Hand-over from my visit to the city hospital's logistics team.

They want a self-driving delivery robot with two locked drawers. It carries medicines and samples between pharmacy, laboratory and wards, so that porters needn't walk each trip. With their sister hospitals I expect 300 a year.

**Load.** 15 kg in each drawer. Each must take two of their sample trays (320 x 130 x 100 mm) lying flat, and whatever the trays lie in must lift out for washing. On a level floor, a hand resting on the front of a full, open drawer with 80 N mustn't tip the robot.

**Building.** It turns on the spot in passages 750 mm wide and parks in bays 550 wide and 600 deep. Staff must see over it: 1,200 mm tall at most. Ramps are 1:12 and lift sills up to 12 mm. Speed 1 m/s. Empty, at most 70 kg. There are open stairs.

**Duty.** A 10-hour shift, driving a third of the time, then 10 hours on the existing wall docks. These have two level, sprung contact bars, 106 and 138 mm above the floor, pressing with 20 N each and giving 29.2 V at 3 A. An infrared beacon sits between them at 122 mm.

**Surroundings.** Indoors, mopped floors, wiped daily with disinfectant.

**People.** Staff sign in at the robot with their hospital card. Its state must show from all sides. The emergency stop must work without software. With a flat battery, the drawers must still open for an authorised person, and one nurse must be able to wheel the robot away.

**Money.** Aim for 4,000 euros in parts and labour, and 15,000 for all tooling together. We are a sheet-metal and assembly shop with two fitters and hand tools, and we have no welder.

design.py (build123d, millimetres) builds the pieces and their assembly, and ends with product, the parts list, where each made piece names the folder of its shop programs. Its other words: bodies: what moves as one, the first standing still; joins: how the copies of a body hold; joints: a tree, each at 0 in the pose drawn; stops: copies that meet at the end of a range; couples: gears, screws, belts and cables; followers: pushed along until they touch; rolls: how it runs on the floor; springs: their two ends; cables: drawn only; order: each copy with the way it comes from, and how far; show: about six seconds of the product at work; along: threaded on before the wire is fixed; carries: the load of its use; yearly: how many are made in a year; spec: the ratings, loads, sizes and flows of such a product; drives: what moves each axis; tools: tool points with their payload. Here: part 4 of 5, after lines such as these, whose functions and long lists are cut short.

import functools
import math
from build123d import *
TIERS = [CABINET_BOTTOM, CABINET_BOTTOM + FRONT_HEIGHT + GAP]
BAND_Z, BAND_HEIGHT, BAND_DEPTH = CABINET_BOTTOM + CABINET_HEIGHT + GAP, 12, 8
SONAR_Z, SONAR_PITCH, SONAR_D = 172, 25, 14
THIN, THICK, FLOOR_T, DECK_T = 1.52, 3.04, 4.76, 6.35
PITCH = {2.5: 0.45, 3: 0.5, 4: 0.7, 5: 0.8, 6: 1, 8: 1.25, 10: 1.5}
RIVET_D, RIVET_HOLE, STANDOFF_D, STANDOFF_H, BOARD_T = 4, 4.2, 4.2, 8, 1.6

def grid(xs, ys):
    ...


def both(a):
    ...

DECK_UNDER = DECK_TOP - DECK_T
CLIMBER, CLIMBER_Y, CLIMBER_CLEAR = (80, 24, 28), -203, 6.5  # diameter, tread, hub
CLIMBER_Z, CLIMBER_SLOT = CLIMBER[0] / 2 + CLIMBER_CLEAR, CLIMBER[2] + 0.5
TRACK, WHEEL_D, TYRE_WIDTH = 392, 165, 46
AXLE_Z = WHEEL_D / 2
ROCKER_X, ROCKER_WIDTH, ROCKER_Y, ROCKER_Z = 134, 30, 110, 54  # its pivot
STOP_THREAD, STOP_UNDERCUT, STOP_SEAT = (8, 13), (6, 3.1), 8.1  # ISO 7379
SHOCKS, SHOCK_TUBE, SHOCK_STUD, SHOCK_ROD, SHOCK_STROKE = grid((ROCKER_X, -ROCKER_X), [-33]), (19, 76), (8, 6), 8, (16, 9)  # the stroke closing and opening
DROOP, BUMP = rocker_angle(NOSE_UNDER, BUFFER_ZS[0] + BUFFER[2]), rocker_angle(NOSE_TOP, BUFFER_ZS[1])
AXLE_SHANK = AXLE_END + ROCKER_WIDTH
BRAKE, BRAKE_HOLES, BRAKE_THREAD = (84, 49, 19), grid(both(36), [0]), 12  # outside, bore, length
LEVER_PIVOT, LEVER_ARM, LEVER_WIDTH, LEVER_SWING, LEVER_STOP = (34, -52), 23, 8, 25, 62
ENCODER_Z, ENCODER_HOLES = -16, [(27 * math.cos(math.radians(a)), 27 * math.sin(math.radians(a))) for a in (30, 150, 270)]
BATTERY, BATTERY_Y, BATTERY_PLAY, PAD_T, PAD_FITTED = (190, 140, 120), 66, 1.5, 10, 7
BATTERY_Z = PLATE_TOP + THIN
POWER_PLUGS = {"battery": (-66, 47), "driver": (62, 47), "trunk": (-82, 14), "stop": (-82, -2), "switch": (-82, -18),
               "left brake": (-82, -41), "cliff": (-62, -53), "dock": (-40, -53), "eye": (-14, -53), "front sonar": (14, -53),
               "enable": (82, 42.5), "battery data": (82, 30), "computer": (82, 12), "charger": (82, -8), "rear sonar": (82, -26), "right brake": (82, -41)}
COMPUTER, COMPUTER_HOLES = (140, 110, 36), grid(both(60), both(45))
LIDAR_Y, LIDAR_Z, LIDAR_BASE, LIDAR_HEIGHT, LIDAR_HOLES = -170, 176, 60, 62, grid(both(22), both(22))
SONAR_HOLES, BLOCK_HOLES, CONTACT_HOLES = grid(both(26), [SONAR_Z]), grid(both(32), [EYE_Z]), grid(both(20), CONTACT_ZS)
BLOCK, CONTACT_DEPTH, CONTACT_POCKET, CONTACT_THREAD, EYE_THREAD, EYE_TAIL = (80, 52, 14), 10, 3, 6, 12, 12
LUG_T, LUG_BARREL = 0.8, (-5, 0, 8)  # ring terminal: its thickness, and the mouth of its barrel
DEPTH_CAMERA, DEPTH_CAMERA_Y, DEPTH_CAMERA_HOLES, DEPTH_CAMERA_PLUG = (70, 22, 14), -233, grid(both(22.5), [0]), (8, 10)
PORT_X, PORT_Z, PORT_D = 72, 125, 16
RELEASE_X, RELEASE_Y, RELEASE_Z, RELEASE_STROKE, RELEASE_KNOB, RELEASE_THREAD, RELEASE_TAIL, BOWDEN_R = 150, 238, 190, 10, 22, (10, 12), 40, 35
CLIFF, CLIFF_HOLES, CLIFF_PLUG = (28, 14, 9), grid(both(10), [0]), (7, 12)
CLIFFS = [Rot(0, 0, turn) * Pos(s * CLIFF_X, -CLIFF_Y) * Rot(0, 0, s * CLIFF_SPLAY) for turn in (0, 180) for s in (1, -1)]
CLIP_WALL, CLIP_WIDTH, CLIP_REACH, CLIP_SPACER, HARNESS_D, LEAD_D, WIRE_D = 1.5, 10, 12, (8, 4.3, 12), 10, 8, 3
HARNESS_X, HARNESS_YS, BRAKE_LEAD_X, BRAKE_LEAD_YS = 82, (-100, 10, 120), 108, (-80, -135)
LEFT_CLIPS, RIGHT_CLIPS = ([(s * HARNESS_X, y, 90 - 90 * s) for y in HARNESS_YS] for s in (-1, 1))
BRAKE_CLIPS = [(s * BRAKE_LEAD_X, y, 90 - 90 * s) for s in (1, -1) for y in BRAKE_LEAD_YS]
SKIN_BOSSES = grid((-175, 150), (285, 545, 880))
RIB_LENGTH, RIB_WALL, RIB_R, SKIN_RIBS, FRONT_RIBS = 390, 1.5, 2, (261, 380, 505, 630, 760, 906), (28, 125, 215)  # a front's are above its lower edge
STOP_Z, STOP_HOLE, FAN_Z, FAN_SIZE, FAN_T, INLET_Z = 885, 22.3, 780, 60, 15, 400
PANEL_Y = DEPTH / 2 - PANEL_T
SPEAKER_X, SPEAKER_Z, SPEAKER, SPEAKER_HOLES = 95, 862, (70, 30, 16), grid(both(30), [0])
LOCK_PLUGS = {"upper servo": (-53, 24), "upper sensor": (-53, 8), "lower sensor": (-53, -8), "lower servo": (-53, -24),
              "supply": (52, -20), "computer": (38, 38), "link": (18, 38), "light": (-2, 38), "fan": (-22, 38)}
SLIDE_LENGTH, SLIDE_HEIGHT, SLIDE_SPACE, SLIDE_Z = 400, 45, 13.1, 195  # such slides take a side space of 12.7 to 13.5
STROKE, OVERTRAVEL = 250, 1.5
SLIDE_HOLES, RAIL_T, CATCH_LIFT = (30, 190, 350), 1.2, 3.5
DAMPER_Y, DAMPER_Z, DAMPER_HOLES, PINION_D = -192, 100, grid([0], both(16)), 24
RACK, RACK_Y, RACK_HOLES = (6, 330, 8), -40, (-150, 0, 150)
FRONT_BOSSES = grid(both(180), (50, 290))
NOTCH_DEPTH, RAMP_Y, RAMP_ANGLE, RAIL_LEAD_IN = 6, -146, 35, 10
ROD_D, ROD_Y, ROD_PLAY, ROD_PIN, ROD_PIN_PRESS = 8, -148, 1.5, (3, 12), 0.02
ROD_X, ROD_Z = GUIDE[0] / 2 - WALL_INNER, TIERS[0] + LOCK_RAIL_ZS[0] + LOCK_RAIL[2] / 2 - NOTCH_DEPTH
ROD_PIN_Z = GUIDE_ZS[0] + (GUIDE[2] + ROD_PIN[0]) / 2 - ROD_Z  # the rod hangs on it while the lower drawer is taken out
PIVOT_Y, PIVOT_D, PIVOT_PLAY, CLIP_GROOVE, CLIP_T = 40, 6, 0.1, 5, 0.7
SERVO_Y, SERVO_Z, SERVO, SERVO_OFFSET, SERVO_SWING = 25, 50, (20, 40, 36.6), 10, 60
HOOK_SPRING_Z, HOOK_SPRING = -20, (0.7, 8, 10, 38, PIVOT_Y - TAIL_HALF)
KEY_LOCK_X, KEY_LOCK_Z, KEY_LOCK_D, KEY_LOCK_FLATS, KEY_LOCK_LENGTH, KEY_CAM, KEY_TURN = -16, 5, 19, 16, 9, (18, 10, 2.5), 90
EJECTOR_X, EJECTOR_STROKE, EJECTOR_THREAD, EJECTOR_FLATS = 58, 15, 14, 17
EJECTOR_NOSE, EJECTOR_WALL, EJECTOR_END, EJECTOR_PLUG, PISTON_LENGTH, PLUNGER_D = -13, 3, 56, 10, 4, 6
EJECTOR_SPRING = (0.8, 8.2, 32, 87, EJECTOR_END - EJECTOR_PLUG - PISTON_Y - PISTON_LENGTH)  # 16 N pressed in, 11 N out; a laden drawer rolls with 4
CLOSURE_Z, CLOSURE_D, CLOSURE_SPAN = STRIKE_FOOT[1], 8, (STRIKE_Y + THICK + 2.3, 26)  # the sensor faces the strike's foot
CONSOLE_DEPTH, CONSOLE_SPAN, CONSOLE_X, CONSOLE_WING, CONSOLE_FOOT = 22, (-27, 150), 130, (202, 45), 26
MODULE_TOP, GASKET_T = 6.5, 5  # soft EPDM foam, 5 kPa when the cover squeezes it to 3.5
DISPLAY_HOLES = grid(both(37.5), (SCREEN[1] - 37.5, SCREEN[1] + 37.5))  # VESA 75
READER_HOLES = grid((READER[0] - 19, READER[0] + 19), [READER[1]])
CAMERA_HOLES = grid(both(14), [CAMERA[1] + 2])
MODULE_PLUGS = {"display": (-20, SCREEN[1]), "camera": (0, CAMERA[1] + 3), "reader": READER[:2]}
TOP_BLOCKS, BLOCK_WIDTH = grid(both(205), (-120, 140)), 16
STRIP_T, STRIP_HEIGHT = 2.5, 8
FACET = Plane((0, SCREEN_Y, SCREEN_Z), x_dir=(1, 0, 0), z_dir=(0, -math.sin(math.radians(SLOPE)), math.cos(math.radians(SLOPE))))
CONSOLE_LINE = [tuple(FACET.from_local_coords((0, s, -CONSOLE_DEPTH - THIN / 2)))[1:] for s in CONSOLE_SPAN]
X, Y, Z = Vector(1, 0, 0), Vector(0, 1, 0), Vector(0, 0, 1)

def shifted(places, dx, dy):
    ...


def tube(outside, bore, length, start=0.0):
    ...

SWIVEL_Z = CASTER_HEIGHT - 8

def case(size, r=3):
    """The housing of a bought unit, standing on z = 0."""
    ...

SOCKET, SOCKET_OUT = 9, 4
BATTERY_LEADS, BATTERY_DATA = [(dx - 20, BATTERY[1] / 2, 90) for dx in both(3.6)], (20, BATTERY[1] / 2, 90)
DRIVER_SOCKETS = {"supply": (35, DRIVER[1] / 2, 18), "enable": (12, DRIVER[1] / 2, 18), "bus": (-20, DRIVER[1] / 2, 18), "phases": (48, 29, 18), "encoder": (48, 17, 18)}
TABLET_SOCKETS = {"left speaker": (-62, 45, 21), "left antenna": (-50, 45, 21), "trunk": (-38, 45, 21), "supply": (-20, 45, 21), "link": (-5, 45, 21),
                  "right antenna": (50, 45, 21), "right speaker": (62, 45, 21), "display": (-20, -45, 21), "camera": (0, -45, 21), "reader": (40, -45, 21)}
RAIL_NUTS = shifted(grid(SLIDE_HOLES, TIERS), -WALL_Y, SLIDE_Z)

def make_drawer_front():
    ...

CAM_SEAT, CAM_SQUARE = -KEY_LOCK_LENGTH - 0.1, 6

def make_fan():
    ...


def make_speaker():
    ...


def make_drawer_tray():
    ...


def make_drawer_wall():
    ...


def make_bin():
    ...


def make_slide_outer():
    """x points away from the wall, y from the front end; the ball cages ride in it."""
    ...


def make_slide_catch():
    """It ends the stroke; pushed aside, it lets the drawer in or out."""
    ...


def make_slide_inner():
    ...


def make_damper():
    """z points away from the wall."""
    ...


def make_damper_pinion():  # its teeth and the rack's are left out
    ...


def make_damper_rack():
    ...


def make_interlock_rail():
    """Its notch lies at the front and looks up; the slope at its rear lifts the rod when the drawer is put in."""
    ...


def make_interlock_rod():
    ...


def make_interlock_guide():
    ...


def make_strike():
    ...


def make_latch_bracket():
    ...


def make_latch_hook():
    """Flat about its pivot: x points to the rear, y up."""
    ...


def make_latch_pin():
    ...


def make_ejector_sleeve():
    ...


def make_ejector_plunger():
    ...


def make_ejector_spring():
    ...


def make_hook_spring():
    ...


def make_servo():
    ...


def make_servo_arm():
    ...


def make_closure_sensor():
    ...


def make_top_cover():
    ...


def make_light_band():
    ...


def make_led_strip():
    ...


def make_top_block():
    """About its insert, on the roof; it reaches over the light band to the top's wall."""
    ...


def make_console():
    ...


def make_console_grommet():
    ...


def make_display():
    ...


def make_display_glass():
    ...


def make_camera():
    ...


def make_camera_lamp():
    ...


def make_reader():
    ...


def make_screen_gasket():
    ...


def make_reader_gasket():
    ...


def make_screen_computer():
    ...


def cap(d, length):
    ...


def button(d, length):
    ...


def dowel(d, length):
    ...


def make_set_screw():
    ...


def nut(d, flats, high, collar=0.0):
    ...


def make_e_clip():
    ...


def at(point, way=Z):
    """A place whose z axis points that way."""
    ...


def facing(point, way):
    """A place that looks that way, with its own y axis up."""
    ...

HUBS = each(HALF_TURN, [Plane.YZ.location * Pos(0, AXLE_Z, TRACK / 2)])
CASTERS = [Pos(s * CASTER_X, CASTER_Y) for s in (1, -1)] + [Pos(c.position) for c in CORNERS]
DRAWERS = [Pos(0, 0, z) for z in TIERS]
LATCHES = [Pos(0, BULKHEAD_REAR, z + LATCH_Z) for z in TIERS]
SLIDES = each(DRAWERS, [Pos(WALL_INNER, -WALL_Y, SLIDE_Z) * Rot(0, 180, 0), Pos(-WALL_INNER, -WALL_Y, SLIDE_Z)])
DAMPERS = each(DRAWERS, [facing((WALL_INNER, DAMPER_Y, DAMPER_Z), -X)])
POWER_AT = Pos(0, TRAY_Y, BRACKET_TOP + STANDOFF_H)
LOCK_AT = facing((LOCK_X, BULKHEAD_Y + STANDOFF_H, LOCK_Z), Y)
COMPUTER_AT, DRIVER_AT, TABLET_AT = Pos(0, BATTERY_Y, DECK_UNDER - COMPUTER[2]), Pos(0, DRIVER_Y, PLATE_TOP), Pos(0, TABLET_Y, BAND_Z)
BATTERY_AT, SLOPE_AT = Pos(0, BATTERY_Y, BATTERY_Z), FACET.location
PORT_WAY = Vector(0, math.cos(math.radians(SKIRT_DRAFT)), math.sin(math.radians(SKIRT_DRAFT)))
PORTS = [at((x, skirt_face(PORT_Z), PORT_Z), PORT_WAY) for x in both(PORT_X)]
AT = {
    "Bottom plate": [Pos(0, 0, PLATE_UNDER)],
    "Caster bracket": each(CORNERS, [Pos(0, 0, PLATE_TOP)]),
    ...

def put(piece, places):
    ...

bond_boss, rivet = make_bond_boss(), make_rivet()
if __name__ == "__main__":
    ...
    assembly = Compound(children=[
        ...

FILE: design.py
        facing((0, PANEL_Y, STOP_Z), -Y) * nut(22, 27, 5),  # Stop nut-1
        facing((0, PANEL_Y, FAN_Z), -Y) * make_fan(),  # Fan-1
        *put(make_speaker(), "Speaker"),  # Speaker
        *put(case((14, 60, 1.5)), "Antenna"),  # Antenna
        *put(button(4, 25), "Fan screw"),  # Fan screw
        *put(nut(4, 7, 3.2, 1.8), "Fan nut"),  # Fan nut
        *put(button(4, 10), "Speaker screw"),  # Speaker screw
        *put(make_slide_outer(), SLIDES),  # Slide outer
        *put(make_slide_catch(), SLIDES),  # Slide catch
        *put(make_slide_inner(), SLIDES),  # Slide inner
        *put(button(4, 6), "Slide wall screw"),  # Slide wall screw
        *put(button(4, 6), "Slide tray screw"),  # Slide tray screw
        *put(make_damper(), DAMPERS),  # Damper
        *put(make_damper_pinion(), DAMPERS),  # Damper pinion
        *put(button(4, 6), "Damper screw"),  # Damper screw
        *put(make_damper_rack(), "Damper rack"),  # Damper rack
        *put(button(3, 6), "Rack screw"),  # Rack screw
        *put(make_drawer_tray(), DRAWERS),  # Drawer tray
        *put(make_drawer_wall(), DRAWERS),  # Drawer wall
        *put(rivet, "Drawer rivet"),  # Drawer rivet
        *put(make_drawer_front(), DRAWERS),  # Drawer front
        *put(make_bin(), "Bin"),  # Bin
        *put(make_interlock_rail(), "Interlock rail"),  # Interlock rail
        *put(button(3, 10), "Rail screw"),  # Rail screw
        Pos(ROD_X, ROD_Y, ROD_Z) * make_interlock_rod(),  # Interlock rod-1
        at((ROD_X, ROD_Y - ROD_PIN[1] / 2, ROD_Z + ROD_PIN_Z), Y) * dowel(*ROD_PIN),  # Interlock pin-1
        *put(make_interlock_guide(), "Interlock guide"),  # Interlock guide
        *put(button(4, 12), "Guide screw"),  # Guide screw
        *put(make_strike(), LATCHES),  # Strike
        *put(button(3, 5), "Strike screw"),  # Strike screw
        *put(make_latch_bracket(), LATCHES),  # Latch bracket
        *put(button(3, 5), "Latch screw"),  # Latch screw
        *put(make_latch_pin(), "Latch pin"),  # Latch pin
        *put(nut(6, 10, 5.2, 1.8), "Latch nut"),  # Latch nut
        *put(make_latch_hook(), "Latch pin"),  # Latch hook
        *put(make_e_clip(), "Latch clip"),  # Latch clip
        *put(make_hook_spring(), "Hook spring"),  # Hook spring
        *put(make_servo(), LATCHES),  # Servo
        *put(make_servo_arm(), LATCHES),  # Servo arm
        *put(cap(3, 6), "Servo screw"),  # Servo screw
        *put(make_ejector_sleeve(), "Ejector"),  # Ejector sleeve
        *put(make_ejector_plunger(), "Ejector"),  # Ejector plunger
        *put(make_ejector_spring(), "Ejector spring"),  # Ejector spring
        *put(make_set_screw(), "Ejector plug"),  # Ejector plug
        *put(nut(EJECTOR_THREAD, 19, 5), "Ejector nut"),  # Ejector nut
        *put(make_closure_sensor(), "Closure sensor"),  # Closure sensor
        *put(nut(8, 13, 4), "Closure nut"),  # Closure nut
        Pos(0, 0, 0) * make_console(),  # Console-1
        Pos(0, CONSOLE_LINE[1][0], 0) * make_console_grommet(),  # Console grommet-1
        *put(button(4, 8), "Console screw"),  # Console screw
        SLOPE_AT * make_display(),  # Display-1
        SLOPE_AT * make_display_glass(),  # Display glass-1
        SLOPE_AT * Pos(0, 0, -MODULE_TOP) * make_screen_gasket(),  # Screen gasket-1
        SLOPE_AT * make_camera(),  # Camera-1
        *put(make_camera_lamp(), "Camera lamp"),  # Camera lamp
        SLOPE_AT * make_reader(),  # Reader-1
        SLOPE_AT * Pos(0, 0, -MODULE_TOP) * make_reader_gasket(),  # Reader gasket-1
        *put(button(4, 6), "Module screw"),  # Module screw
        TABLET_AT * make_screen_computer(),  # Screen computer-1
        *put(button(4, 8), "Screen computer screw"),  # Screen computer screw
        Pos(0, 0, 0) * make_top_cover(),  # Top cover-1
        *put(make_light_band(), "Light band"),  # Light band
        Pos(0, 0, BAND_Z + (BAND_HEIGHT - STRIP_HEIGHT) / 2) * make_led_strip(),  # LED strip-1
        *put(make_top_block(), "Top block"),  # Top block
        *put(tube(5, 4, 8, -8), "Top insert"),  # Top insert
        *put(button(4, 12), "Top screw"),  # Top screw
    ])


# ================================================================ product
def c(name, *numbers):
    """Names of copies: those with these numbers, or all that have a list of places."""
    return [f"{name}-{n}" for n in numbers or range(1, len(AT[name]) + 1)]


def share(name, k, count=None):
    """The copies of the k-th of two like groups (k is 0 or 1)."""
    count = count or len(AT[name]) // 2
    return c(name, *range(k * count + 1, (k + 1) * count + 1))


def one(k, *names):
    return [f"{name}-{k + 1}" for name in names]


def made(material, finish, *names):
    return {name: {"folder": name.lower().replace(" ", "_"), "material": material, "finish": finish} for name in names}


def standard(size, *names):
    return {name: {"bought": size} for name in names}


def female(d, places, start, end, pitch=None, axes="xyz"):
    point = lambda p, w: [dict(zip(axes, (*p, w)))[a] for a in "xyz"]
    return [{"male": False, "d": d, "pitch": pitch or PITCH[d], "from": point(p, start), "to": point(p, end)} for p in places]


def male(d, pitch, start, end):
    return [{"male": True, "d": d, "pitch": pitch, "from": [0, 0, start], "to": [0, 0, end]}]


def unit(name, grams, finish="black plastic", material="ABS", threads=None):
    return {"bought": name, "grams": grams, "finish": finish, "material": material, **({"threads": threads} if threads else {})}


WHITE, STEEL, SHEET_AL, BAR_AL = "#f0f1f0 plastic", "mild steel S235", "aluminium 5052-H32", "aluminium 6061-T6"
CASTER = "swivel castor 75 mm, ball races, 60 kg, plate 60x60"
HOLDING_BRAKE = "spring-applied brake 84x19, 5 N m, released by 24 V 15 W or a hand lever with switch; lined steel disc for a spline 8x42x48"
SHOCK = "one-way hydraulic damper 19x76, stroke 25, 300 N at 0.05 m/s with relief valve, self-extending, M8 stud"
RELEASE = "Bowden pull control with twist lock, stroke 10, 200 N, M10x1"
DAMPER = "one-way rotary damper, 12 N cm at 80 rpm, with pinion 24 and rack 330"
KEY_LOCK = "cam lock 19 mm, quarter turn, keyed alike"
SLIDE = "ball-bearing drawer slide 45 x 400 with release catch, 250 travel, 35 kg a pair, M4 tapped bosses in the inner rail"
HUB_MOTOR = "frameless outer-rotor motor 112x24, 27 slots, 30 magnets, 24 V 150 W, 6 N m"
LATCH_SERVO = "servo motor 40x20, 5 V, 1 N m stall"
DISPLAY = "touch display 9.6 inch, USB-C, 5 V 6 W"
CODE_CAMERA = "camera module with two white lamps, USB 5 V 1 W"
PIECES = {
    **made(STEEL, "black paint", "Bottom plate", "Caster bracket", "Battery tray", "Battery strap"),
    **made(STEEL, "zinc steel", "Latch bracket", "Strike", "Latch hook"),
    **made(SHEET_AL, "aluminium", "Electronics tray", "Lidar bracket", "Sensor bracket", "Right wall", "Left wall", "Bulkhead", "Shelf", "Roof", "Console", "Caster arm",
           "Release bracket", "Cliff bracket"),
    **made(SHEET_AL, "light grey paint", "Drawer tray", "Drawer wall"),
    **made(SHEET_AL, "black paint", "Deck", "Cabinet floor"),
    **made(BAR_AL, "aluminium", "Deck post", "Frame post", "Panel post", "Wheel carrier", "Pivot fork", "Axle block", "Axle clamp", "Hub drum", "Hub cover"),
    **made("stainless steel 303", "stainless steel", "Latch pin", "Ejector plunger", "Interlock rod"),
    **made("steel C45", "blackened steel", "Axle"),
    **made("free-cutting steel 11SMnPb30", "blackened steel", "Riser"),
    **made("acetal (POM)", "black plastic", "Trunk sleeve", "Contact block", "Interlock rail", "Interlock guide"),
    **made("brass C360", "nickel", "Charging contact"),
    **made("brass C360", "brass", "Ejector sleeve"),
    **made("spring steel", "zinc steel", "Ejector spring", "Hook spring"),
    **made("ABS", WHITE, "Front skirt", "Rear skirt", "Side skin", "Drawer front", "Rear panel", "Top cover", "Bond boss", "Top block", "Panel rib"),
    **made("ABS", "#9fc3de plastic", "Bin"),
    **made("PC", "#5aa2ff plastic", "Light band"),
    **made("foam", "black rubber", "Screen gasket", "Reader gasket"),
    **made("FR4", "green plastic", "Power board", "Lock board"),
    # The tapped holes of units with plastic housings are brass inserts
    "Caster plate": unit(CASTER, 110, "zinc steel", "steel"),
    "Caster fork": unit(CASTER, 115, "zinc steel", "steel"),
    "Caster wheel": unit(CASTER, 110, "grey rubber", "TPE"),
    "Climbing wheel": unit("castor wheel 80x24, plain bore 8, hub 28, 70 kg", 120, "grey rubber", "TPE"),
    "Buffer": unit("rubber buffer ring 9.5x25x15", 7, "black rubber", "rubber NR"),
    "Stop screw": unit("shoulder screw ISO 7379 10x70, M8", 57, "blackened steel", "steel", male(STOP_THREAD[0], PITCH[8], -STOP_UNDERCUT[1], -STOP_THREAD[1])),
    "Rocker damper": unit(SHOCK, 75, "zinc steel", "steel", male(SHOCK_STUD[0], PITCH[8], 0, SHOCK_STUD[1])),
    "Rocker damper rod": unit(SHOCK, 30, "chrome", "steel"),
    "Pivot bush": unit("flanged plain bush 12x14x14, bronze with PTFE lining", 6, "bronze", "phosphor bronze"),
    "Brake": unit(HOLDING_BRAKE, 400, "zinc steel", "steel", female(5, BRAKE_HOLES, AXLE_SHANK, AXLE_SHANK + BRAKE_THREAD)),
    "Brake disc": unit(HOLDING_BRAKE, 40, "steel", "steel"),
    "Brake lever": unit(HOLDING_BRAKE, 10, "zinc steel", "steel"),
    "Release control": unit(RELEASE, 40, "nickel", "brass", male(RELEASE_THREAD[0], 1, 0, -RELEASE_THREAD[1])),
    "Release knob": unit(RELEASE, 12, "red plastic", "PA6"),
    "Harness clip": unit("rubber-lined P-clip 10, M4", 4, "zinc steel", "steel"),
    "Lead clip": unit("rubber-lined P-clip 8, M4", 3, "zinc steel", "steel"),
    "Wire clip": unit("rubber-lined P-clip 3, M4", 2, "zinc steel", "steel"),
    "Clip spacer": unit("spacer sleeve 4.3x8x12", 1.2, "aluminium", "aluminium"),
    "Contact sleeve": unit("brass spacer sleeve 2.7x4.5x11, tinned", 1, "tin", "brass"),
    "Lidar collar": unit("sealing grommet 56/62 for a 6 mm panel", 12, "black rubber", "rubber EPDM"),
    "Damper": unit(DAMPER, 6, "black plastic", "PC"),
    "Damper pinion": unit(DAMPER, 3, "white plastic", "acetal (POM)"),
    "Damper rack": unit(DAMPER, 22, "white plastic", "acetal (POM)", female(3, grid(RACK_HOLES, [0]), *both(RACK[0] / 2), axes="yzx")),
    "Key lock": unit(KEY_LOCK, 14, "chrome", "zinc", male(KEY_LOCK_D, 1, 0, -KEY_LOCK_LENGTH)),
    "Key plug": unit(KEY_LOCK, 9, "chrome", "zinc", female(4, [(0, 0)], CAM_SEAT - KEY_CAM[2] + 0.3, CAM_SEAT + 4.5)),
    "Key cam": unit("straight cam 18 for a cam lock", 5, "zinc steel", "steel"),
    "Key lock nut": unit("panel nut M19x1", 3, "nickel", "brass", female(KEY_LOCK_D, [(0, 0)], 0, 3, 1)),
    # These don't come out again: the panel is taken off with its posts, from inside the unlocked cabinet.
    "Panel screw": unit("one-way security screw M4x12", 1.6, "stainless steel", "stainless steel", male(4, PITCH[4], 0, -12)),
    "Riser washer": unit("heavy washer DIN 7349 8.4x21x4", 9, "zinc steel", "steel"),
    "Ring terminal": unit("crimp ring terminal M2.5, angled, for 1.5 mm2", 0.8, "tin", "copper"),
    "Cable clip": unit("self-adhesive cable clip 24x32", 4, "white plastic", "PA6"),
    "Key": unit("parallel key DIN 6885 A 6x6x14", 4, "steel", "steel"),
    "Stator": unit(HUB_MOTOR, 950, "copper", "steel", female(2.5, ENCODER_HOLES, ENCODER_Z, ENCODER_Z + 7)),
    "Magnet ring": unit(HUB_MOTOR, 340, "steel", "steel"),
    "Encoder board": unit("ring encoder reading board, 4096 counts with Hall outputs, 5 V", 16, "green plastic", "FR4"),
    "Encoder ring": unit("magnetic pole ring 72x88x3", 20, "black plastic", "PA6"),
    "Shaft seal": unit("radial shaft seal 17x25x4", 3, "black rubber", "rubber NBR"),
    "Lead seal": unit("polyurethane potting round the motor leads", 0.5, "black rubber", "TPU"),
    "Tyre": unit("solid rubber tyre 165x46, non-marking", 430, "dark grey rubber", "rubber NR"),
    "Battery": unit("LiFePO4 battery pack 25.6 V 20 Ah with protection board, thermistor, 30 A fuse and charge gauge on RS485", 4700, "blue plastic"),
    "Battery pad": unit("self-adhesive foam pad 130x22x10, 20 kPa at 30 %", 3, "black rubber", "foam"),
    "Motor driver": unit("two-channel brushless servo driver 24 V, 2 x 15 A, 30 A peak, CAN, two STO inputs, open-collector brake output", 400, "black paint", "aluminium"),
    "Navigation computer": unit("fanless computer with inertial unit, 12 V 15 W", 600, "dark grey paint", "aluminium", female(4, COMPUTER_HOLES, COMPUTER[2], COMPUTER[2] - 8)),
    "Lidar": unit("2D lidar sensor 905 nm, 25 m, 12 V 3 W", 160, threads=female(3, LIDAR_HOLES, 0, 7)),
    "Sonar": unit("ultrasonic sensor pair, RS485, 5 V", 25, threads=female(4, shifted(SONAR_HOLES, 0, -SONAR_Z), 0, 7)),
    "Dock eye": unit("infrared docking sensor M12x1, RS485, 5 V", 8, threads=male(EYE_THREAD, 1, 0, BLOCK[2])),
    "Cliff sensor": unit("time-of-flight distance sensor, 0.1 to 4 m, 2 degree beam, 100 Hz, RS485, 5 V", 6, threads=female(3, CLIFF_HOLES, 0, -7)),
    "Depth camera": unit("depth camera 79 x 63 degrees, USB 5 V 2 W", 35, threads=female(3, DEPTH_CAMERA_HOLES, 0, -7)),
    "Power switch": unit("latching push switch 16 mm, 24 V 5 A", 15, "stainless steel", "stainless steel", male(PORT_D, 1, 0, -16)),
    "Charge socket": unit("panel socket GX16, two poles, 7 A", 15, "nickel", "brass", male(PORT_D, 1, 0, -16)),
    "Port nut": unit("panel nut M16x1", 3, "nickel", "brass", female(PORT_D, [(0, 0)], 0, 3, 1)),
    "Ejector nut": unit("panel nut M14x1", 5, "nickel", "brass", female(EJECTOR_THREAD, [(0, 0)], 0, 5, 1)),
    "Stop button": unit("emergency stop button 22 mm, latching, two NC contacts, 24 V 3 A", 45, "red plastic", "PA6", male(22, 1, 0, -16)),
    "Stop nut": unit("panel nut M22x1", 3, "black plastic", "PA6", female(22, [(0, 0)], 0, 5, 1)),
    "Fan": unit("fan 60x15, 12 V 1 W", 35),
    "Speaker": unit("box speaker 70x30, 4 ohm 3 W", 25, threads=female(4, SPEAKER_HOLES, 0, 7)),
    "Antenna": unit("self-adhesive antenna 2.4 and 5 GHz", 3),
    "Grommet": unit("push-in rubber grommet 24/30 for 3 mm sheet", 4, "black rubber", "rubber EPDM"),
    "Console grommet": unit("push-in oblong rubber grommet 110x30 for 1.5 mm sheet", 8, "black rubber", "rubber EPDM"),
    "Slide outer": unit(SLIDE, 267, "zinc steel", "steel"),
    "Slide catch": unit(SLIDE, 3, "zinc steel", "steel"),
    "Slide inner": unit(SLIDE, 150, "zinc steel", "steel", female(4, grid(SLIDE_HOLES, [0]), SLIDE_SPACE, SLIDE_SPACE - 4.5, axes="yzx")),
    "Servo": unit(LATCH_SERVO, 52),
    "Servo arm": unit(LATCH_SERVO, 4, "aluminium", "aluminium"),
    "Closure sensor": unit("inductive proximity sensor M8x1, all-metal, 4 mm, 12 V", 15, "nickel", "brass", male(CLOSURE_D, 1, CLOSURE_SPAN[0], CLOSURE_SPAN[1] - 8)),
    "Display": unit(DISPLAY, 430, threads=female(4, DISPLAY_HOLES, -CONSOLE_DEPTH, 7 - CONSOLE_DEPTH)),
    "Display glass": unit(DISPLAY, 120, "#62a8f5 plastic", "glass"),
    "Camera": unit(CODE_CAMERA, 14, threads=female(4, CAMERA_HOLES, -CONSOLE_DEPTH, 7 - CONSOLE_DEPTH)),
    "Camera lamp": unit(CODE_CAMERA, 0.2, "white plastic", "PC"),
    "Reader": unit("card and code reader module, USB 5 V 1 W", 45, threads=female(4, READER_HOLES, -CONSOLE_DEPTH, 7 - CONSOLE_DEPTH)),
    "Screen computer": unit("fanless computer with radio and amplifier, 12 V 6 W", 350, "dark grey paint", "aluminium"),
    "LED strip": unit("polyurethane-coated LED strip, blue, 12 V 6 W", 45, "#5aa2ff plastic", "TPU"),
    **standard("BEARING 6002", "Drum bearing inner", "Drum bearing outer"),
    **standard("BEARING 6003", "Cover bearing inner", "Cover bearing outer"),
    **standard("ORING 108x2", "Cover ring"),
    **standard("ISO4762 M2.5x6", "Encoder screw"),
    **standard("ISO4762 M2.5x16", "Contact screw"),
    **standard("ISO4762 M3x6", "Servo screw"),
    **standard("ISO4762 M3x10", "Cover screw"),
    **standard("ISO4762 M5x20", "Clamp screw"),
    **standard("ISO4762 M5x25", "Axle block screw"),
    **standard("ISO4762 M5x40", "Fork screw", "Brake screw"),
    **standard("ISO4762 M6x20", "Arm screw"),
    **standard("ISO4017 M4x10", "Skirt screw"),
    **standard("ISO7089 M4", "Skirt washer"),
    **standard("ISO7089 M10", "Stop washer"),
    **standard("DIN137 M2.5", "Contact washer"),
    **standard("ISO2338 3x12", "Interlock pin"),
    **standard("ISO2338 6x16", "Fork dowel"),
    **standard("ISO2338 8x50", "Climbing axle"),
    **standard("ISO2338 12x60", "Pivot pin"),
    **standard("ISO7380 M3x5", "Tray screw", "Strike screw", "Latch screw"),
    **standard("ISO7380 M3x6", "Power board screw", "Lock board screw", "Rack screw", "Cliff bracket screw", "Cliff sensor screw"),
    **standard("ISO7380 M3x8", "Lidar screw"),
    **standard("ISO7380 M3x10", "Depth camera screw", "Rail screw"),
    **standard("ISO7380 M4x6", "Floor screw", "Slide wall screw", "Slide tray screw", "Damper screw", "Cam screw", "Module screw", "Deck clip screw", "Floor clip screw"),
    **standard("ISO7380 M4x8", "Driver screw", "Sensor screw", "Lidar bracket screw", "Roof screw", "Console screw", "Screen computer screw", "Release bracket screw"),
    **standard("ISO7380 M4x10", "Panel post screw", "Speaker screw"),
    **standard("ISO7380 M4x12", "Computer screw", "Block screw", "Top screw", "Guide screw"),

    **standard("ISO7380 M4x20", "Motor clip screw"),
    **standard("ISO7380 M4x25", "Fan screw"),
    **standard("ISO7380 M5x6", "Battery tray screw"),
    **standard("ISO7380 M5x8", "Foot screw", "Sensor foot screw"),
    **standard("ISO7380 M5x12", "Strap screw"),
    **standard("ISO7380 M6x12", "Rear caster screw"),
    **standard("ISO7380 M6x14", "Caster screw"),
    **standard("ISO7380 M6x16", "Post screw", "Frame post screw"),
    **standard("ISO7380 M8x20", "Riser screw"),
    **standard("ISO10642 M6x20", "Deck screw"),
    **standard("ISO4026 M10x10", "Ejector plug"),
    **standard("TAPPING 3.5x9.5", "Boss screw"),
    **standard("ISO10511 M4", "Fan nut"),
    **standard("ISO7040 M6", "Caster nut", "Latch nut"),
    **standard("CLINCH M4", "Roof nut", "Wall nut"),
    **standard("ISO4032 M8", "Stop screw nut"),
    **standard("ISO4035 M8x1", "Closure nut"),
    **standard("ISO4035 M10x1", "Release nut"),
    **standard("DIN6799 5", "Latch clip"),
    **standard("RIVET 4x3.04", "Frame rivet", "Drawer rivet"),
    **standard("STANDOFF M3x8", "Power standoff", "Bulkhead standoff"),
    **standard("INSERT M4x8", "Top insert"),
}
PIECES["Ejector sleeve"]["threads"] = male(EJECTOR_THREAD, 1, EJECTOR_NOSE, THICK)

SIDES, LEVELS = ("right", "left"), ("lower", "upper")
CASTER_NAMES = ("rear right", "rear left", "front left", "front right")
bodies, joins, joints, stops, springs, followers, couples, drives = {"frame": ["Bottom plate-1"]}, [], [], [], [], [], [], []
WALL_NUTS = [c("Wall nut")[:len(RAIL_NUTS)] + c("Wall nut")[2 * len(RAIL_NUTS):], share("Wall nut", 1, len(RAIL_NUTS))]


def join(how, host, copies):
    joins.extend([copy, host, how] for copy in copies)


def front_bosses(name, k):
    first = 2 * len(SKIN_BOSSES) + k * len(FRONT_BOSSES) + 1
    return c(name, *range(first, first + len(FRONT_BOSSES)))


def front_ribs(k):
    return c("Panel rib")[2 * len(SKIN_RIBS):][k * len(FRONT_RIBS):(k + 1) * len(FRONT_RIBS)]


def spring(name, n, sizes, start, end):
    place = AT[name][n - 1]
    springs.append({"copy": f"{name}-{n}", "from": [start, place.position], "to": [end, (place * Pos(0, 0, sizes[-1])).position]})


for k, side in enumerate(SIDES):
    s, carrier, wheel = 1 - 2 * k, f"{side} carrier", f"{side} wheel"
    bodies[carrier] = (one(k, "Wheel carrier", "Pivot pin", "Caster arm", "Caster plate", "Brake", "Axle clamp", "Axle", "Key", "Stator", "Encoder board", "Lead seal", "Drum bearing inner", "Cover bearing inner")
                       + [copy for name in ("Arm screw", "Rear caster screw", "Brake screw", "Clamp screw", "Encoder screw") for copy in share(name, k)])
    bodies[wheel] = one(k, "Hub drum", "Magnet ring", "Drum bearing outer", "Hub cover", "Cover bearing outer", "Brake disc", "Encoder ring", "Shaft seal", "Cover ring", "Tyre") + share("Cover screw", k)
    join("press", *one(k, "Wheel carrier"), one(k, "Pivot pin"))
    join("press", *one(k, "Pivot fork"), share("Pivot bush", k))
    join("press", *one(k, "Stop screw"), share("Buffer", k))  # stretched over its shoulder
    join("press", f"{side.title()} wall-1", WALL_NUTS[k])
    join("clamp", *one(k, "Axle"), one(k, "Axle clamp"))
    join("press", *one(k, "Axle"), one(k, "Stator"))
    join("glue", *one(k, "Axle"), one(k, "Lead seal"))
    join("press", *one(k, "Hub drum"), one(k, "Drum bearing outer"))
    join("glue", *one(k, "Hub drum"), one(k, "Magnet ring", "Tyre"))
    join("press", *one(k, "Hub cover"), one(k, "Cover bearing outer", "Shaft seal"))
    join("glue", *one(k, "Hub cover"), one(k, "Encoder ring"))
    joints.append({"name": f"{side} suspension", "type": "hinge", "on": "frame", "moves": carrier, "at": [s * ROCKER_X, ROCKER_Y, ROCKER_Z], "axis": X, "range": [BUMP, DROOP], "holds_by": "load"})
    joints.append({"name": wheel, "type": "hinge", "on": carrier, "moves": wheel, "at": [s * TRACK / 2, 0, AXLE_Z], "axis": X})
    stops.extend({"joint": f"{side} suspension", "at": end, "between": [f"Wheel carrier-{k + 1}", buffer]} for end, buffer in zip((DROOP, BUMP), share("Buffer", k)))
    damper, lever, knob = f"{side} rocker damper", f"{side} brake lever", f"{side} brake release"
    bodies[damper], bodies[lever], bodies[knob] = one(k, "Rocker damper rod"), one(k, "Brake lever"), one(k, "Release knob")
    joints.append({"name": damper, "type": "slide", "on": "frame", "moves": damper, "at": AT["Rocker damper"][k].position, "axis": -Z, "range": [-SHOCK_STROKE[0], SHOCK_STROKE[1]]})
    joints.append({"name": lever, "type": "hinge", "on": carrier, "moves": lever, "at": (HUBS[k] * Pos(0, *LEVER_PIVOT)).position, "axis": Y * s, "range": [0, LEVER_SWING]})
    joints.append({"name": knob, "type": "slide", "on": "frame", "moves": knob, "at": AT["Release control"][k].position, "axis": Y, "range": [0, RELEASE_STROKE],
                   "holds_by": one(k, "Release knob", "Release control")})
    stops.extend({"joint": knob, "at": end, "between": one(k, "Release knob", "Release control")} for end in (0, RELEASE_STROKE))
    followers.append({"joint": damper, "between": one(k, "Rocker damper rod", "Wheel carrier"), "toward": 1})
    couples.append({"follows": lever, "drive": knob, "ratio": LEVER_SWING / RELEASE_STROKE, "cable": True})
    drives.append({"joint": wheel, "by": one(k, "Stator", "Magnet ring"), "rated": 6, "peak": 15, "speed": 700, "brake": True})

for k, (name, carried_by) in enumerate(zip(CASTER_NAMES, ("right carrier", "left carrier", "frame", "frame"))):
    bodies[f"{name} fork"], bodies[f"{name} caster"] = one(k, "Caster fork"), one(k, "Caster wheel")
    joints.append({"name": f"{name} swivel", "type": "hinge", "on": carried_by, "moves": f"{name} fork", "at": CASTERS[k].position + Z * SWIVEL_Z, "axis": Z})
    joints.append({"name": f"{name} caster", "type": "hinge", "on": f"{name} fork", "moves": f"{name} caster", "at": AT["Caster wheel"][k].position, "axis": X})
bodies["climbing wheel"] = c("Climbing wheel")
joints.append({"name": "climbing wheel", "type": "hinge", "on": "frame", "moves": "climbing wheel", "at": [0, CLIMBER_Y, CLIMBER_Z], "axis": X})

HOOK_SWING = 20
for k, tier in enumerate(LEVELS):
    drawer, hook, arm, plunger, origin = f"{tier} drawer", f"{tier} latch", f"{tier} servo", f"{tier} ejector", LATCHES[k].position
    key, damper = f"{tier} key", f"{tier} damper"
    bodies[drawer] = (one(k, "Drawer tray", "Drawer wall", "Drawer front", "Strike", "Damper rack", "Interlock rail") + share("Slide inner", k, 2) + front_bosses("Bond boss", k) + front_bosses("Boss screw", k)
                      + front_ribs(k) + [copy for name in ("Bin", "Slide tray screw", "Drawer rivet", "Strike screw", "Rack screw", "Rail screw") for copy in share(name, k)])
    bodies[hook], bodies[arm], bodies[plunger] = one(k, "Latch hook"), one(k, "Servo arm"), one(k, "Ejector plunger")
    bodies[key], bodies[damper] = one(k, "Key plug", "Key cam", "Cam screw"), one(k, "Damper pinion")
    join("glue", *one(k, "Drawer front"), front_bosses("Bond boss", k) + front_ribs(k))
    join("glue", *one(k, "Side skin"), share("Bond boss", k, len(SKIN_BOSSES)) + share("Panel rib", k, len(SKIN_RIBS)))
    join("rests", *one(k, "Drawer tray"), share("Bin", k))
    join("glue", *one(k, "Battery strap"), one(k, "Battery pad"))
    joints.append({"name": arm, "type": "hinge", "on": "frame", "moves": arm, "at": origin + (0, SERVO_Y, SERVO_Z), "axis": X, "range": [0, SERVO_SWING]})
    joints.append({"name": hook, "type": "hinge", "on": "frame", "moves": hook, "at": origin + (0, PIVOT_Y, 0), "axis": -X, "range": [0, HOOK_SWING]})
    joints.append({"name": drawer, "type": "slide", "on": "frame", "moves": drawer, "at": [0, 0, TIERS[k] + SLIDE_Z], "axis": -Y, "range": [-OVERTRAVEL, STROKE],
                   "after": {arm: SERVO_SWING}, "holds_by": one(k, "Latch hook", "Strike")})
    joints.append({"name": plunger, "type": "slide", "on": "frame", "moves": plunger, "at": origin + (EJECTOR_X, 0, 0), "axis": -Y, "range": [-OVERTRAVEL, EJECTOR_STROKE]})
    joints.append({"name": key, "type": "hinge", "on": "frame", "moves": key, "at": AT["Key lock"][k].position, "axis": Y, "range": [0, KEY_TURN], "holds_by": one(k, "Key plug", "Key lock")})
    joints.append({"name": damper, "type": "hinge", "on": "frame", "moves": damper, "at": DAMPERS[k].position, "axis": -X})
    couples.append({"follows": damper, "drive": drawer, "ratio": 360 / (math.pi * PINION_D), "between": one(k, "Damper pinion", "Damper rack"), "unit": True})
    stops.extend({"joint": drawer, "at": end, "between": one(2 * k, "Slide inner", stop)} for end, stop in ((-OVERTRAVEL, "Slide outer"), (STROKE, "Slide catch")))
    stops.append({"joint": plunger, "at": EJECTOR_STROKE, "between": one(k, "Ejector plunger", "Ejector sleeve")})
    followers.append({"joint": hook, "between": one(k, "Latch hook", "Servo arm", "Key cam"), "toward": -1})
    followers.append({"joint": plunger, "between": one(k, "Ejector plunger", "Drawer tray"), "toward": 1})
    spring("Hook spring", k + 1, HOOK_SPRING, "frame", hook)
    spring("Ejector spring", k + 1, EJECTOR_SPRING, plunger, "frame")
    drives.append({"joint": arm, "by": one(k, "Servo", "Servo arm"), "rated": 0.3, "peak": 1, "speed": 300})

bodies["interlock"] = ["Interlock rod-1", "Interlock pin-1"]
joints.append({"name": "interlock", "type": "slide", "on": "frame", "moves": "interlock", "at": [ROD_X, ROD_Y, ROD_Z], "axis": Z, "range": [0, NOTCH_DEPTH + ROD_PLAY]})
stops.append({"joint": "interlock", "at": 0, "between": ["Interlock pin-1", "Interlock guide-1"]})
stops.append({"joint": "interlock", "at": NOTCH_DEPTH + ROD_PLAY, "between": ["Interlock rod-1", "Interlock rail-2"]})
followers.append({"joint": "interlock", "between": ["Interlock rod-1", "Interlock rail-1"], "toward": -1})
join("press", "Interlock rod-1", ["Interlock pin-1"])

join("press", "Bottom plate-1", c("Fork dowel"))
join("press", "Electronics tray-1", c("Power standoff"))
join("press", "Bulkhead-1", c("Bulkhead standoff"))
join("press", "Roof-1", c("Roof nut"))
join("glue", "Top cover-1", c("Top block") + c("Light band"))
join("glue", "Light band-1", ["LED strip-1"])  # by its lit face, with clear acrylic tape
join("glue", "Display-1", ["Screen gasket-1"])
join("glue", "Reader-1", ["Reader gasket-1"])
join("glue", "Rear panel-1", c("Antenna"))
join("glue", "Bulkhead-1", c("Cable clip"))
for k in range(len(TOP_BLOCKS)):
    join("press", *one(k, "Top block"), one(k, "Top insert"))  # melted in with a hot tip


# ---------------------------------------------------------------- order of assembly
def step(copies, way=None, travel=60, **more):
    copies = [copies] if isinstance(copies, str) else copies
    return [{"put": copies, **({"from": way, "travel": travel} if way else {}), **more}]


def along(name, copies=None, travel=25, sign=1):
    """Copies that go in along their own axes: one step for each direction."""
    ways = {}
    for copy in copies or c(name):
        way = AT[name][int(copy.rpartition("-")[2]) - 1].z_axis.direction * sign
        ways.setdefault(tuple(round(v, 4) + 0.0 for v in way), []).append(copy)
    return [s for way, some in ways.items() for s in step(some, way, travel)]


def group(name, steps, way=None, travel=60, **more):
    return [{"group": name, "steps": steps}, *step(f"@{name}", way, travel, **more)]


def front_caster_steps(k):
    return group(f"{CASTER_NAMES[k + 2]} caster", [
        *step(one(k, "Caster bracket")), *step(one(k, "Deck post"), Z, 20), *along("Post screw", one(k, "Post screw")),
        *step(one(k + 2, "Caster plate", "Caster fork", "Caster wheel"), -Z, 70), *along("Caster screw", share("Caster screw", k)),
        *along("Caster nut", share("Caster nut", k))], Z, 60)


def rear_caster_steps(k):
    return group(f"{CASTER_NAMES[k]} caster", [
        *step(one(k, "Caster arm")), *step(one(k, "Caster plate", "Caster fork", "Caster wheel"), -Z, 70), *along("Rear caster screw", share("Rear caster screw", k))], Z, 110)


def drive_steps(k):
    out = X * (1 - 2 * k)
    drum = [*step(one(k, "Hub drum")), *step(one(k, "Drum bearing inner", "Drum bearing outer"), -out), *step(one(k, "Magnet ring"), -out)]
    cover = [*step(one(k, "Hub cover")), *step(one(k, "Cover bearing inner", "Cover bearing outer"), out, 25), *step(one(k, "Shaft seal"), -out, 15),
             *step(one(k, "Encoder ring"), out, 15), *step(one(k, "Cover ring"), out, 15)]
    motor = [*step(one(k, "Axle")), *step(one(k, "Key"), Z, 15), *step(one(k, "Stator"), out), *step(one(k, "Encoder board"), -out, 70),
             *along("Encoder screw", share("Encoder screw", k)), *group(f"{SIDES[k]} drum", drum, out), *group(f"{SIDES[k]} cover", cover, -out),
             *along("Cover screw", share("Cover screw", k)), *step(one(k, "Tyre"), -out, 100), *step(one(k, "Lead seal"), in_place="poured")]
    motor += step(one(k, "Brake", "Brake disc", "Brake lever"), -out, 55)
    rocker = [*step(one(k, "Pivot fork")), *along("Pivot bush", share("Pivot bush", k), 15, -1), *step(one(k, "Wheel carrier"), Z, 40), *step(one(k, "Pivot pin"), -out, 65),
              *group(f"{SIDES[k]} hub motor", motor, Z, 40), *along("Brake screw", share("Brake screw", k), 45), *step(one(k, "Axle clamp"), -out, 40), *along("Clamp screw", share("Clamp screw", k))]
    lower, upper = share("Buffer", k)
    stop = [*step(one(k, "Stop screw")), *step(one(k, "Stop washer"), -Z, 90), *step(upper, -Z, 90)]
    return [*step(lower, Z, 20), *group(f"{SIDES[k]} drive", rocker, Z, 120), *along("Fork screw", share("Fork screw", k), 45), *group(f"{SIDES[k]} stop", stop, Z, 70),
            *along("Stop screw nut", one(k, "Stop screw nut")), *rear_caster_steps(k), *along("Arm screw", share("Arm screw", k))]


def release_steps(k):
    control = [*step(one(k, "Release bracket")), *step(one(k, "Release control", "Release knob"), Y, 50), *step(one(k, "Release nut"), -Y, 45)]
    return [*group(f"{SIDES[k]} release", control, -Z, 20), *along("Release bracket screw", share("Release bracket screw", k))]


def cliff_steps(k):
    sensor = [*step(one(k, "Cliff bracket")), *along("Cliff sensor", one(k, "Cliff sensor"), sign=-1), *along("Cliff sensor screw", share("Cliff sensor screw", k, len(CLIFF_HOLES)))]
    return group(f"cliff sensor {k + 1}", sensor, Z, 30)


def sensor_steps(k, *own):
    way = Y * (2 * k - 1)
    return group(("front", "rear")[k] + " sensors", [*step(one(k, "Sensor bracket")), *step(one(k, "Sonar"), way, 20), *along("Sensor screw", share("Sensor screw", k, 2)), *own], Z, 40)


def skin_steps(k):
    bosses = share("Bond boss", k, len(SKIN_BOSSES))
    ribs = step(share("Panel rib", k, len(SKIN_RIBS)), X * (2 * k - 1), 20)
    return [*group(f"{SIDES[k]} skin", [*step(one(k, "Side skin")), *along("Bond boss", bosses), *ribs], X * (1 - 2 * k), 90), *along("Boss screw", share("Boss screw", k, len(SKIN_BOSSES)))]


def drawer_steps(k):
    rails = (2 * k + 1, 2 * k + 2)
    front = [*step(one(k, "Drawer front")), *step(front_bosses("Bond boss", k) + front_ribs(k), Y, 20)]
    drawer = [*step(one(k, "Drawer tray")), *step(one(k, "Drawer wall"), -Y, 30), *along("Drawer rivet", share("Drawer rivet", k)),
              *step(one(k, "Strike"), Y, 20), *along("Strike screw", share("Strike screw", k)), *step(one(k, "Damper rack"), X, 20), *along("Rack screw", share("Rack screw", k)),
              *step(one(k, "Interlock rail"), -X, 20), *along("Rail screw", share("Rail screw", k)),
              *[s for n in rails for s in step(c("Slide inner", n), X * (-1) ** (n + 1), 30)], *along("Slide tray screw", share("Slide tray screw", k)),
              *group(f"{LEVELS[k]} front", front, -Y, 60), *along("Boss screw", front_bosses("Boss screw", k)), *step(share("Bin", k), Z, 320)]
    aside = {f"Slide catch-{n}": SLIDES[n - 1].z_axis.direction * CATCH_LIFT for n in rails} | ({} if k else dict.fromkeys(bodies["interlock"], Z * NOTCH_DEPTH))
    return [*[s for n in rails for s in step(c("Slide outer", n) + c("Slide catch", n), X * (-1) ** n, 30)], *along("Slide wall screw", share("Slide wall screw", k)),
            *step(one(k, "Damper", "Damper pinion"), -X, 20), *along("Damper screw", share("Damper screw", k)),
            *group(f"{LEVELS[k]} drawer", drawer, -Y, 470, aside=aside)]


def latch_steps(k):
    ejector = [*step(one(k, "Ejector sleeve")), *step(one(k, "Ejector plunger"), Y, 75), *step(one(k, "Ejector spring"), Y, 50), *step(one(k, "Ejector plug"), Y, 15)]
    return [*group(f"{LEVELS[k]} latch", [
        *step(one(k, "Latch bracket")), *step(one(k, "Latch pin"), -X, 20), *step(one(k, "Latch nut"), X, 15),
        *step(one(k, "Servo", "Servo arm"), -X, 40), *along("Servo screw", share("Servo screw", k)),
        *group(f"{LEVELS[k]} ejector", ejector, Y, 30), *step(one(k, "Closure sensor"), Y, 30), *step(one(k, "Closure nut"), Y, 30)], Y, 30),
        *along("Latch screw", share("Latch screw", k)), *along("Ejector nut", one(k, "Ejector nut"))]


def hook_steps(k):
    pivot = LATCHES[k].position + (0, PIVOT_Y, 0)
    return [*step(one(k, "Latch hook"), -X, 20, turn={"at": pivot, "axis": -X, "angle": HOOK_SWING}), *step(one(k, "Latch clip"), Y, 12), *step(one(k, "Hook spring"), -X, 20)]


order = [
    *step("Bottom plate-1"), *step(c("Fork dowel"), Z, 15),
    *front_caster_steps(0), *front_caster_steps(1), *along("Foot screw"),
    *group("climbing wheel", [*step("Axle block-1"), *step("Climbing axle-1", -X, 20), *step("Climbing wheel-1", -X, 45), *step("Axle block-2", -X, 20)], Z), *along("Axle block screw", travel=30),
    *drive_steps(0), *drive_steps(1), *step(c("Frame post"), Z, 20), *along("Frame post screw"),
    *step("Motor driver-1", Z), *along("Driver screw"), *along("Clip spacer"), *along("Lead clip", c("Lead clip")[len(RIGHT_CLIPS):]), *along("Motor clip screw"),
    *step("Battery tray-1", Z, 200), *along("Battery tray screw"),
    *group("battery", [*step("Battery-1"), *[s for k in (0, 1) for s in group(f"{SIDES[1 - k]} strap", [*step(one(k, "Battery strap")), *step(one(k, "Battery pad"), -Z, 130)], Z, 130)]], Y, 280),
    *along("Strap screw"),
    *sensor_steps(0, *group("contacts", [*step("Contact block-1"), *step(c("Charging contact"), -Y, 15), *along("Contact sleeve"), *along("Ring terminal"), *along("Contact washer"),
                                         *along("Contact screw"), *step("Dock eye-1", -Y, 35)], -Y, 20), *along("Block screw")),
    *sensor_steps(1), *along("Sensor foot screw"),
    *group("power", [*step("Electronics tray-1"), *step(c("Power standoff"), -Z, 15), *step("Power board-1", Z, 20), *along("Power board screw")], Z, 130), *along("Tray screw"),
    *group("deck", [
        *step("Deck-1"), *step("Lidar collar-1", Z, 15), *group("lidar", [*step("Lidar bracket-1"), *step("Lidar-1", Z, 40), *along("Lidar screw")], -Z, 40), *along("Lidar bracket screw"),
        *step("Navigation computer-1", -Z, 20), *along("Computer screw"), *step(c("Riser"), Z, 10),
        *[s for k in (0, 1) for s in step(one(k, "Rocker damper", "Rocker damper rod"), -Z, 15)], *release_steps(0), *release_steps(1),
        *step(c("Harness clip") + c("Lead clip")[:len(RIGHT_CLIPS)] + c("Wire clip")[:len(BRAKE_CLIPS)], -Z, 20), *along("Deck clip screw"),
        *step(share("Riser washer", 0), -Z, 10), *along("Riser screw", share("Riser screw", 0)), *step("Trunk sleeve-1", Z, 10)], Z), *along("Deck screw"),
    *step("Front skirt-1", -Y, 260),
    *group("rear skirt", [*step("Rear skirt-1"), *step(["Power switch-1", "Charge socket-1"], PORT_WAY, 35), *step(c("Port nut"), -PORT_WAY, 35)], Y, 260), *along("Skirt washer"), *along("Skirt screw"),
    *group("cabinet frame", [
        *step("Cabinet floor-1"), *step("Depth camera-1", -Z, 20), *along("Depth camera screw"),
        *[s for k in range(len(CLIFFS)) for s in cliff_steps(k)], *along("Cliff bracket screw"), *step(c("Wire clip")[len(BRAKE_CLIPS):], Z, 15), *along("Floor clip screw"),
        *group("bulkhead", [*step("Bulkhead-1"), *step(c("Bulkhead standoff"), -Y, 15), *step(c("Panel post"), Y, 10), *along("Panel post screw")], Z, 20),
        *[s for k, side in enumerate(SIDES) for s in group(f"{side} wall", [*step(f"{side.title()} wall-1"), *along("Wall nut", WALL_NUTS[k])], X * (1 - 2 * k), 80)],
        *along("Floor screw"), *step("Shelf-1", -Y, 420), *along("Frame rivet"),
        *step("Interlock guide-1", X, 20), *group("interlock", [*step("Interlock rod-1"), *step("Interlock pin-1", Y, 20)], Z, 140), *step("Interlock guide-2", Z, 30), *along("Guide screw"),
        *group("roof", [*step("Roof-1"), *along("Roof nut")], Z, 20), *along("Roof screw"), *step(c("Grommet"), Z, 15)], Z, 20),
    *step(share("Riser washer", 1), Z, 10), *along("Riser screw", share("Riser screw", 1)),
    *latch_steps(0), *latch_steps(1), *step("Lock board-1", Y, 20), *along("Lock board screw"), *along("Cable clip"),
    *step("Screen computer-1", Z, 20), *along("Screen computer screw"),
    *group("console", [
        *step("Console-1"), *step("Console grommet-1", Y, 15), *step(["Display-1", "Display glass-1"], FACET.z_dir, 20), *step(["Camera-1", *c("Camera lamp")], FACET.z_dir, 20), *step("Reader-1", FACET.z_dir, 20),
        *along("Module screw", travel=12), *step(["Screen gasket-1", "Reader gasket-1"], FACET.z_dir, 15)], Z, 20), *along("Console screw"),
    *group("top", [
        *step("Top cover-1"),
        *[s for k, (x, y) in enumerate(TOP_BLOCKS) for s in group(f"top block {k + 1}", [*step(one(k, "Top block")), *step(one(k, "Top insert"), -Z, 12)], -Z, 40)],
        *step("Light band-1", -Z, 20), *step("LED strip-1", -Z, 20)], Z, 120), *along("Top screw"),
    *skin_steps(0), *skin_steps(1), *drawer_steps(0), *drawer_steps(1), *hook_steps(0), *hook_steps(1),
    *group("rear panel", [
        *step("Rear panel-1"), *step("Stop button-1", Y, 50), *step("Stop nut-1", -Y, 50), *step(["Fan-1", *c("Speaker"), *c("Antenna")], -Y, 20),
        *along("Speaker screw"), *along("Fan screw", travel=35), *along("Fan nut"),
        *[s for k in (0, 1) for s in step(one(k, "Key lock", "Key plug"), Y, 20)], *along("Key lock nut"), *step(c("Key cam", 1, 2), -Y, 15), *along("Cam screw")], Y, 60),
    *along("Panel screw"),
]

# ---------------------------------------------------------------- electrics
# Battery rail, 25.6 V, 20 A peak: battery > power board (25 A fuse) > two stop relays in series > motor driver, on 2.5 mm2 leads and XT60 plugs.
# Switched rail, 25.6 V, 5 A fuse: power switch > the converters, the trunk, and the two contacts of the stop button.
# Stop circuit: each contact feeds the coil of one stop relay and one STO input of the driver. The first also carries the brakes' current; the second, in series with the
#   switches of both brake levers, feeds the coils of the brake relay and the precharge relay. So either contact alone ends the torque, shuts the brakes and
#   parts the driver from the battery, with no software. A suppressor diode clamps the driver's supply.
# The power board's controller reads both contacts and the driver's supply. It closes the first relay, lets the driver charge through the precharge relay and 22 ohm,
#   then closes the second; a supply that is live too soon, or rises at once, shows a welded contact. After a stop it waits for a reset on the screen.
# Base 12 V, 3 A: power board > navigation computer, which feeds the lidar (12 V) and, through the trunk, the depth camera (USB).
# Base 5 V, 1 A: power board > both sonars, the four cliff sensors on one lead, and the dock eye. These, the battery's gauge and the controller share an RS485 pair, which runs on in the computer's supply cable.
# Charging, 29.2 V, 3 A: contacts or socket > blocking diodes and 5 A fuse on the power board > battery; 8 hours with the computers asleep. The controller senses
#   both inputs, and keeps the relays open while the socket is live.
# Hub motors: three phases and one encoder cable each, from the driver through the hollow axle, where they are threaded before their plugs' housings go on; the driver is on CAN from the computer.
# Brakes, 24 V, 0.6 A each: from the power board's brake relay, on four cores with their levers' switches. The driver's brake output lets that relay go at every halt.
#   With a release knob out the second stop channel is open, so the robot can't drive without its brakes.
# Cabinet 12 V, 3 A: lock board > screen computer, LED strip, fan and both closure sensors. Cabinet 5 V, 3 A: lock board > both servos.
# Screen computer: USB to display, camera and reader; serial link to the lock board; speakers; antennas; Ethernet down the trunk.
# Plugs differ by duty, in JST series or poles. Power board: 5 V sensors XH 4, brakes XH 5, computer XH 6, battery gauge XH 3, stop button XA 4, driver's STO PH 4,
#   trunk and charging VH 2, power switch VH 3 without its middle pin. Lock board: servos XH 3, closure sensors PH 3, serial link PH 4, 12 V loads XH 2, trunk VH 2.
# The lock board frees a drawer only while the other is shut; without power each opens by its key, and the interlock's rod keeps the other one in.
# The battery is unplugged and drawn out behind the rear skirt and its sensor bracket; the fuses lie behind the front skirt.
# Leads to the rear panel, the rear skirt and the top hang in loops, so that these come off far enough to be unplugged.
def cable(d, finish, *corners, body="frame", riding=0, r=None):
    """A cable along straight runs with a bend at each corner; its first points, as many as riding, move with body."""
    # Each lead ends in a keyed plug, of which only the socket is drawn
    corners, r = [Vector(p) for p in corners], r or 3.3 * d
    ways = [(b - a).normalized() for a, b in zip(corners, corners[1:])]
    points = [(corners[0], ways[0])]
    for corner, before, after in zip(corners[1:], ways, ways[1:]):
        reach = r * math.tan(math.radians(before.get_angle(after)) / 2)
        points += [(corner - before * reach, before), (corner + after * reach, after)]
    points.append((corners[-1], ways[-1]))
    points = [p for p, q in zip(points, points[1:] + [None]) if q is None or (q[0] - p[0]).length > 1]
    return {"d": d, "finish": finish, "through": [[body if k < riding else "frame", p, way] for k, (p, way) in enumerate(points)]}


def socket(place, point):
    """The mouth of a socket on the front or rear of a unit."""
    return (place * Pos(*point)).position + Y * math.copysign(SOCKET_OUT, point[1])


def power_plug(name, z, dx=0.0):
    """Up from a plug on the power board to the height z."""
    foot = (POWER_AT * Pos(*POWER_PLUGS[name], BOARD_T)).position + X * dx
    return foot, (foot.X, foot.Y, z)


def lock_plug(name, y):
    """Rearward from a plug on the lock board to y."""
    foot = (LOCK_AT * Pos(*LOCK_PLUGS[name], BOARD_T)).position
    return foot, Vector(foot.X, y, foot.Z)


def to_tablet(name, x, y):
    """From under the roof, through a grommet, to the rear of the screen computer."""
    mouth = socket(TABLET_AT, TABLET_SOCKETS[name])
    return (x, y, mouth.Z), (x, 172, mouth.Z), (mouth.X, 130, mouth.Z), mouth


def from_module(name, *corners):
    top = FACET.from_local_coords((*MODULE_PLUGS[name], -CONSOLE_DEPTH - SOCKET_OUT))
    mouth = socket(TABLET_AT, TABLET_SOCKETS[name])
    return top, top - FACET.z_dir * ((top.Z - mouth.Z + 6) / FACET.z_dir.Z), *[(x, y, mouth.Z) for x, y in corners], mouth


def to_battery(name, point, dx=0.0):
    """From the power board over the battery, between its straps, to a socket on its rear."""
    mouth, z = socket(BATTERY_AT, point), BATTERY_Z + BATTERY[2] + 7
    return *power_plug(name, z, dx), (mouth.X, -20, z), (mouth.X, 165, z), (mouth.X, 165, mouth.Z), mouth


# Leads in the clips under the deck: side, the clips' bore, and the lead's place in it
HARNESS = {"trunk": (-1, HARNESS_D, 0, -2.5), "stop": (-1, HARNESS_D, -2.8, 1.05), "switch": (-1, HARNESS_D, 2.8, 1.05), "cliff": (-1, HARNESS_D, 0, 3.35),
           "charger": (1, LEAD_D, 0, -1.9), "rear sonar": (1, LEAD_D, 0, 2.2)}


def in_clips(name, end, rise=None):
    """Up from a plug on the power board, and rearward through the clips under the deck to y = end; one that lies inboard slants over from the height rise."""
    s, bore, dx, dz = HARNESS[name]
    x, z = s * HARNESS_X + dx, DECK_UNDER - CLIP_WALL - bore / 2 + dz
    foot, above = power_plug(name, rise or z, 0 if rise else dx)
    return foot, above, *([(x, foot.Y + 19, z)] if rise else []), (x, end, z)


def to_port(name, k):
    """Through the clips and a loop that hangs behind the battery, above the casters' wheels, to the switch or socket in the rear skirt."""
    tail, run = (PORTS[k] * Pos(0, 0, -28)).position, in_clips(name, 130)
    return *run, (tail.X, 152, run[-1][2]), (tail.X, 152, 92), (tail.X, 182, 92), (tail.X, 182, tail.Z), tail


def cliff_plug(k, dx, reach):
    """Out of a cliff sensor's plug, level and toward the middle."""
    mouth = (AT["Cliff sensor"][k] * Pos(dx, math.sqrt(CLIFF_PLUG[0] ** 2 / 4 - dx ** 2), CLIFF_PLUG[1] - 2)).position
    return mouth, mouth + CLIFFS[k].y_axis.direction * reach


RED, BLACK, GREY, BLUE = "red rubber", "black rubber", "grey rubber", "blue rubber"
cables = []
for pole, (dx, colour) in enumerate(zip(both(3.6), (RED, BLACK))):
    inlet = socket(DRIVER_AT, DRIVER_SOCKETS["supply"]) + X * dx
    cables.append(cable(3.5, colour, *to_battery("battery", BATTERY_LEADS[pole], dx)))
    cables.append(cable(3.5, colour, *power_plug("driver", 142, dx), (inlet.X, -38, 142), (inlet.X, -38, inlet.Z), inlet))
    lug = (AT["Ring terminal"][1 - pole] * Pos(*LUG_BARREL)).position
    foot, above = power_plug("dock", (lug.Z, 126)[pole], 2 - 4 * pole)
    over_the_edge = [(foot.X, -211, above[2]), (foot.X, -211, lug.Z)] if pole else []
    cables.append(cable(2.5, colour, foot, above, *over_the_edge, (lug.X, -211, lug.Z), lug))
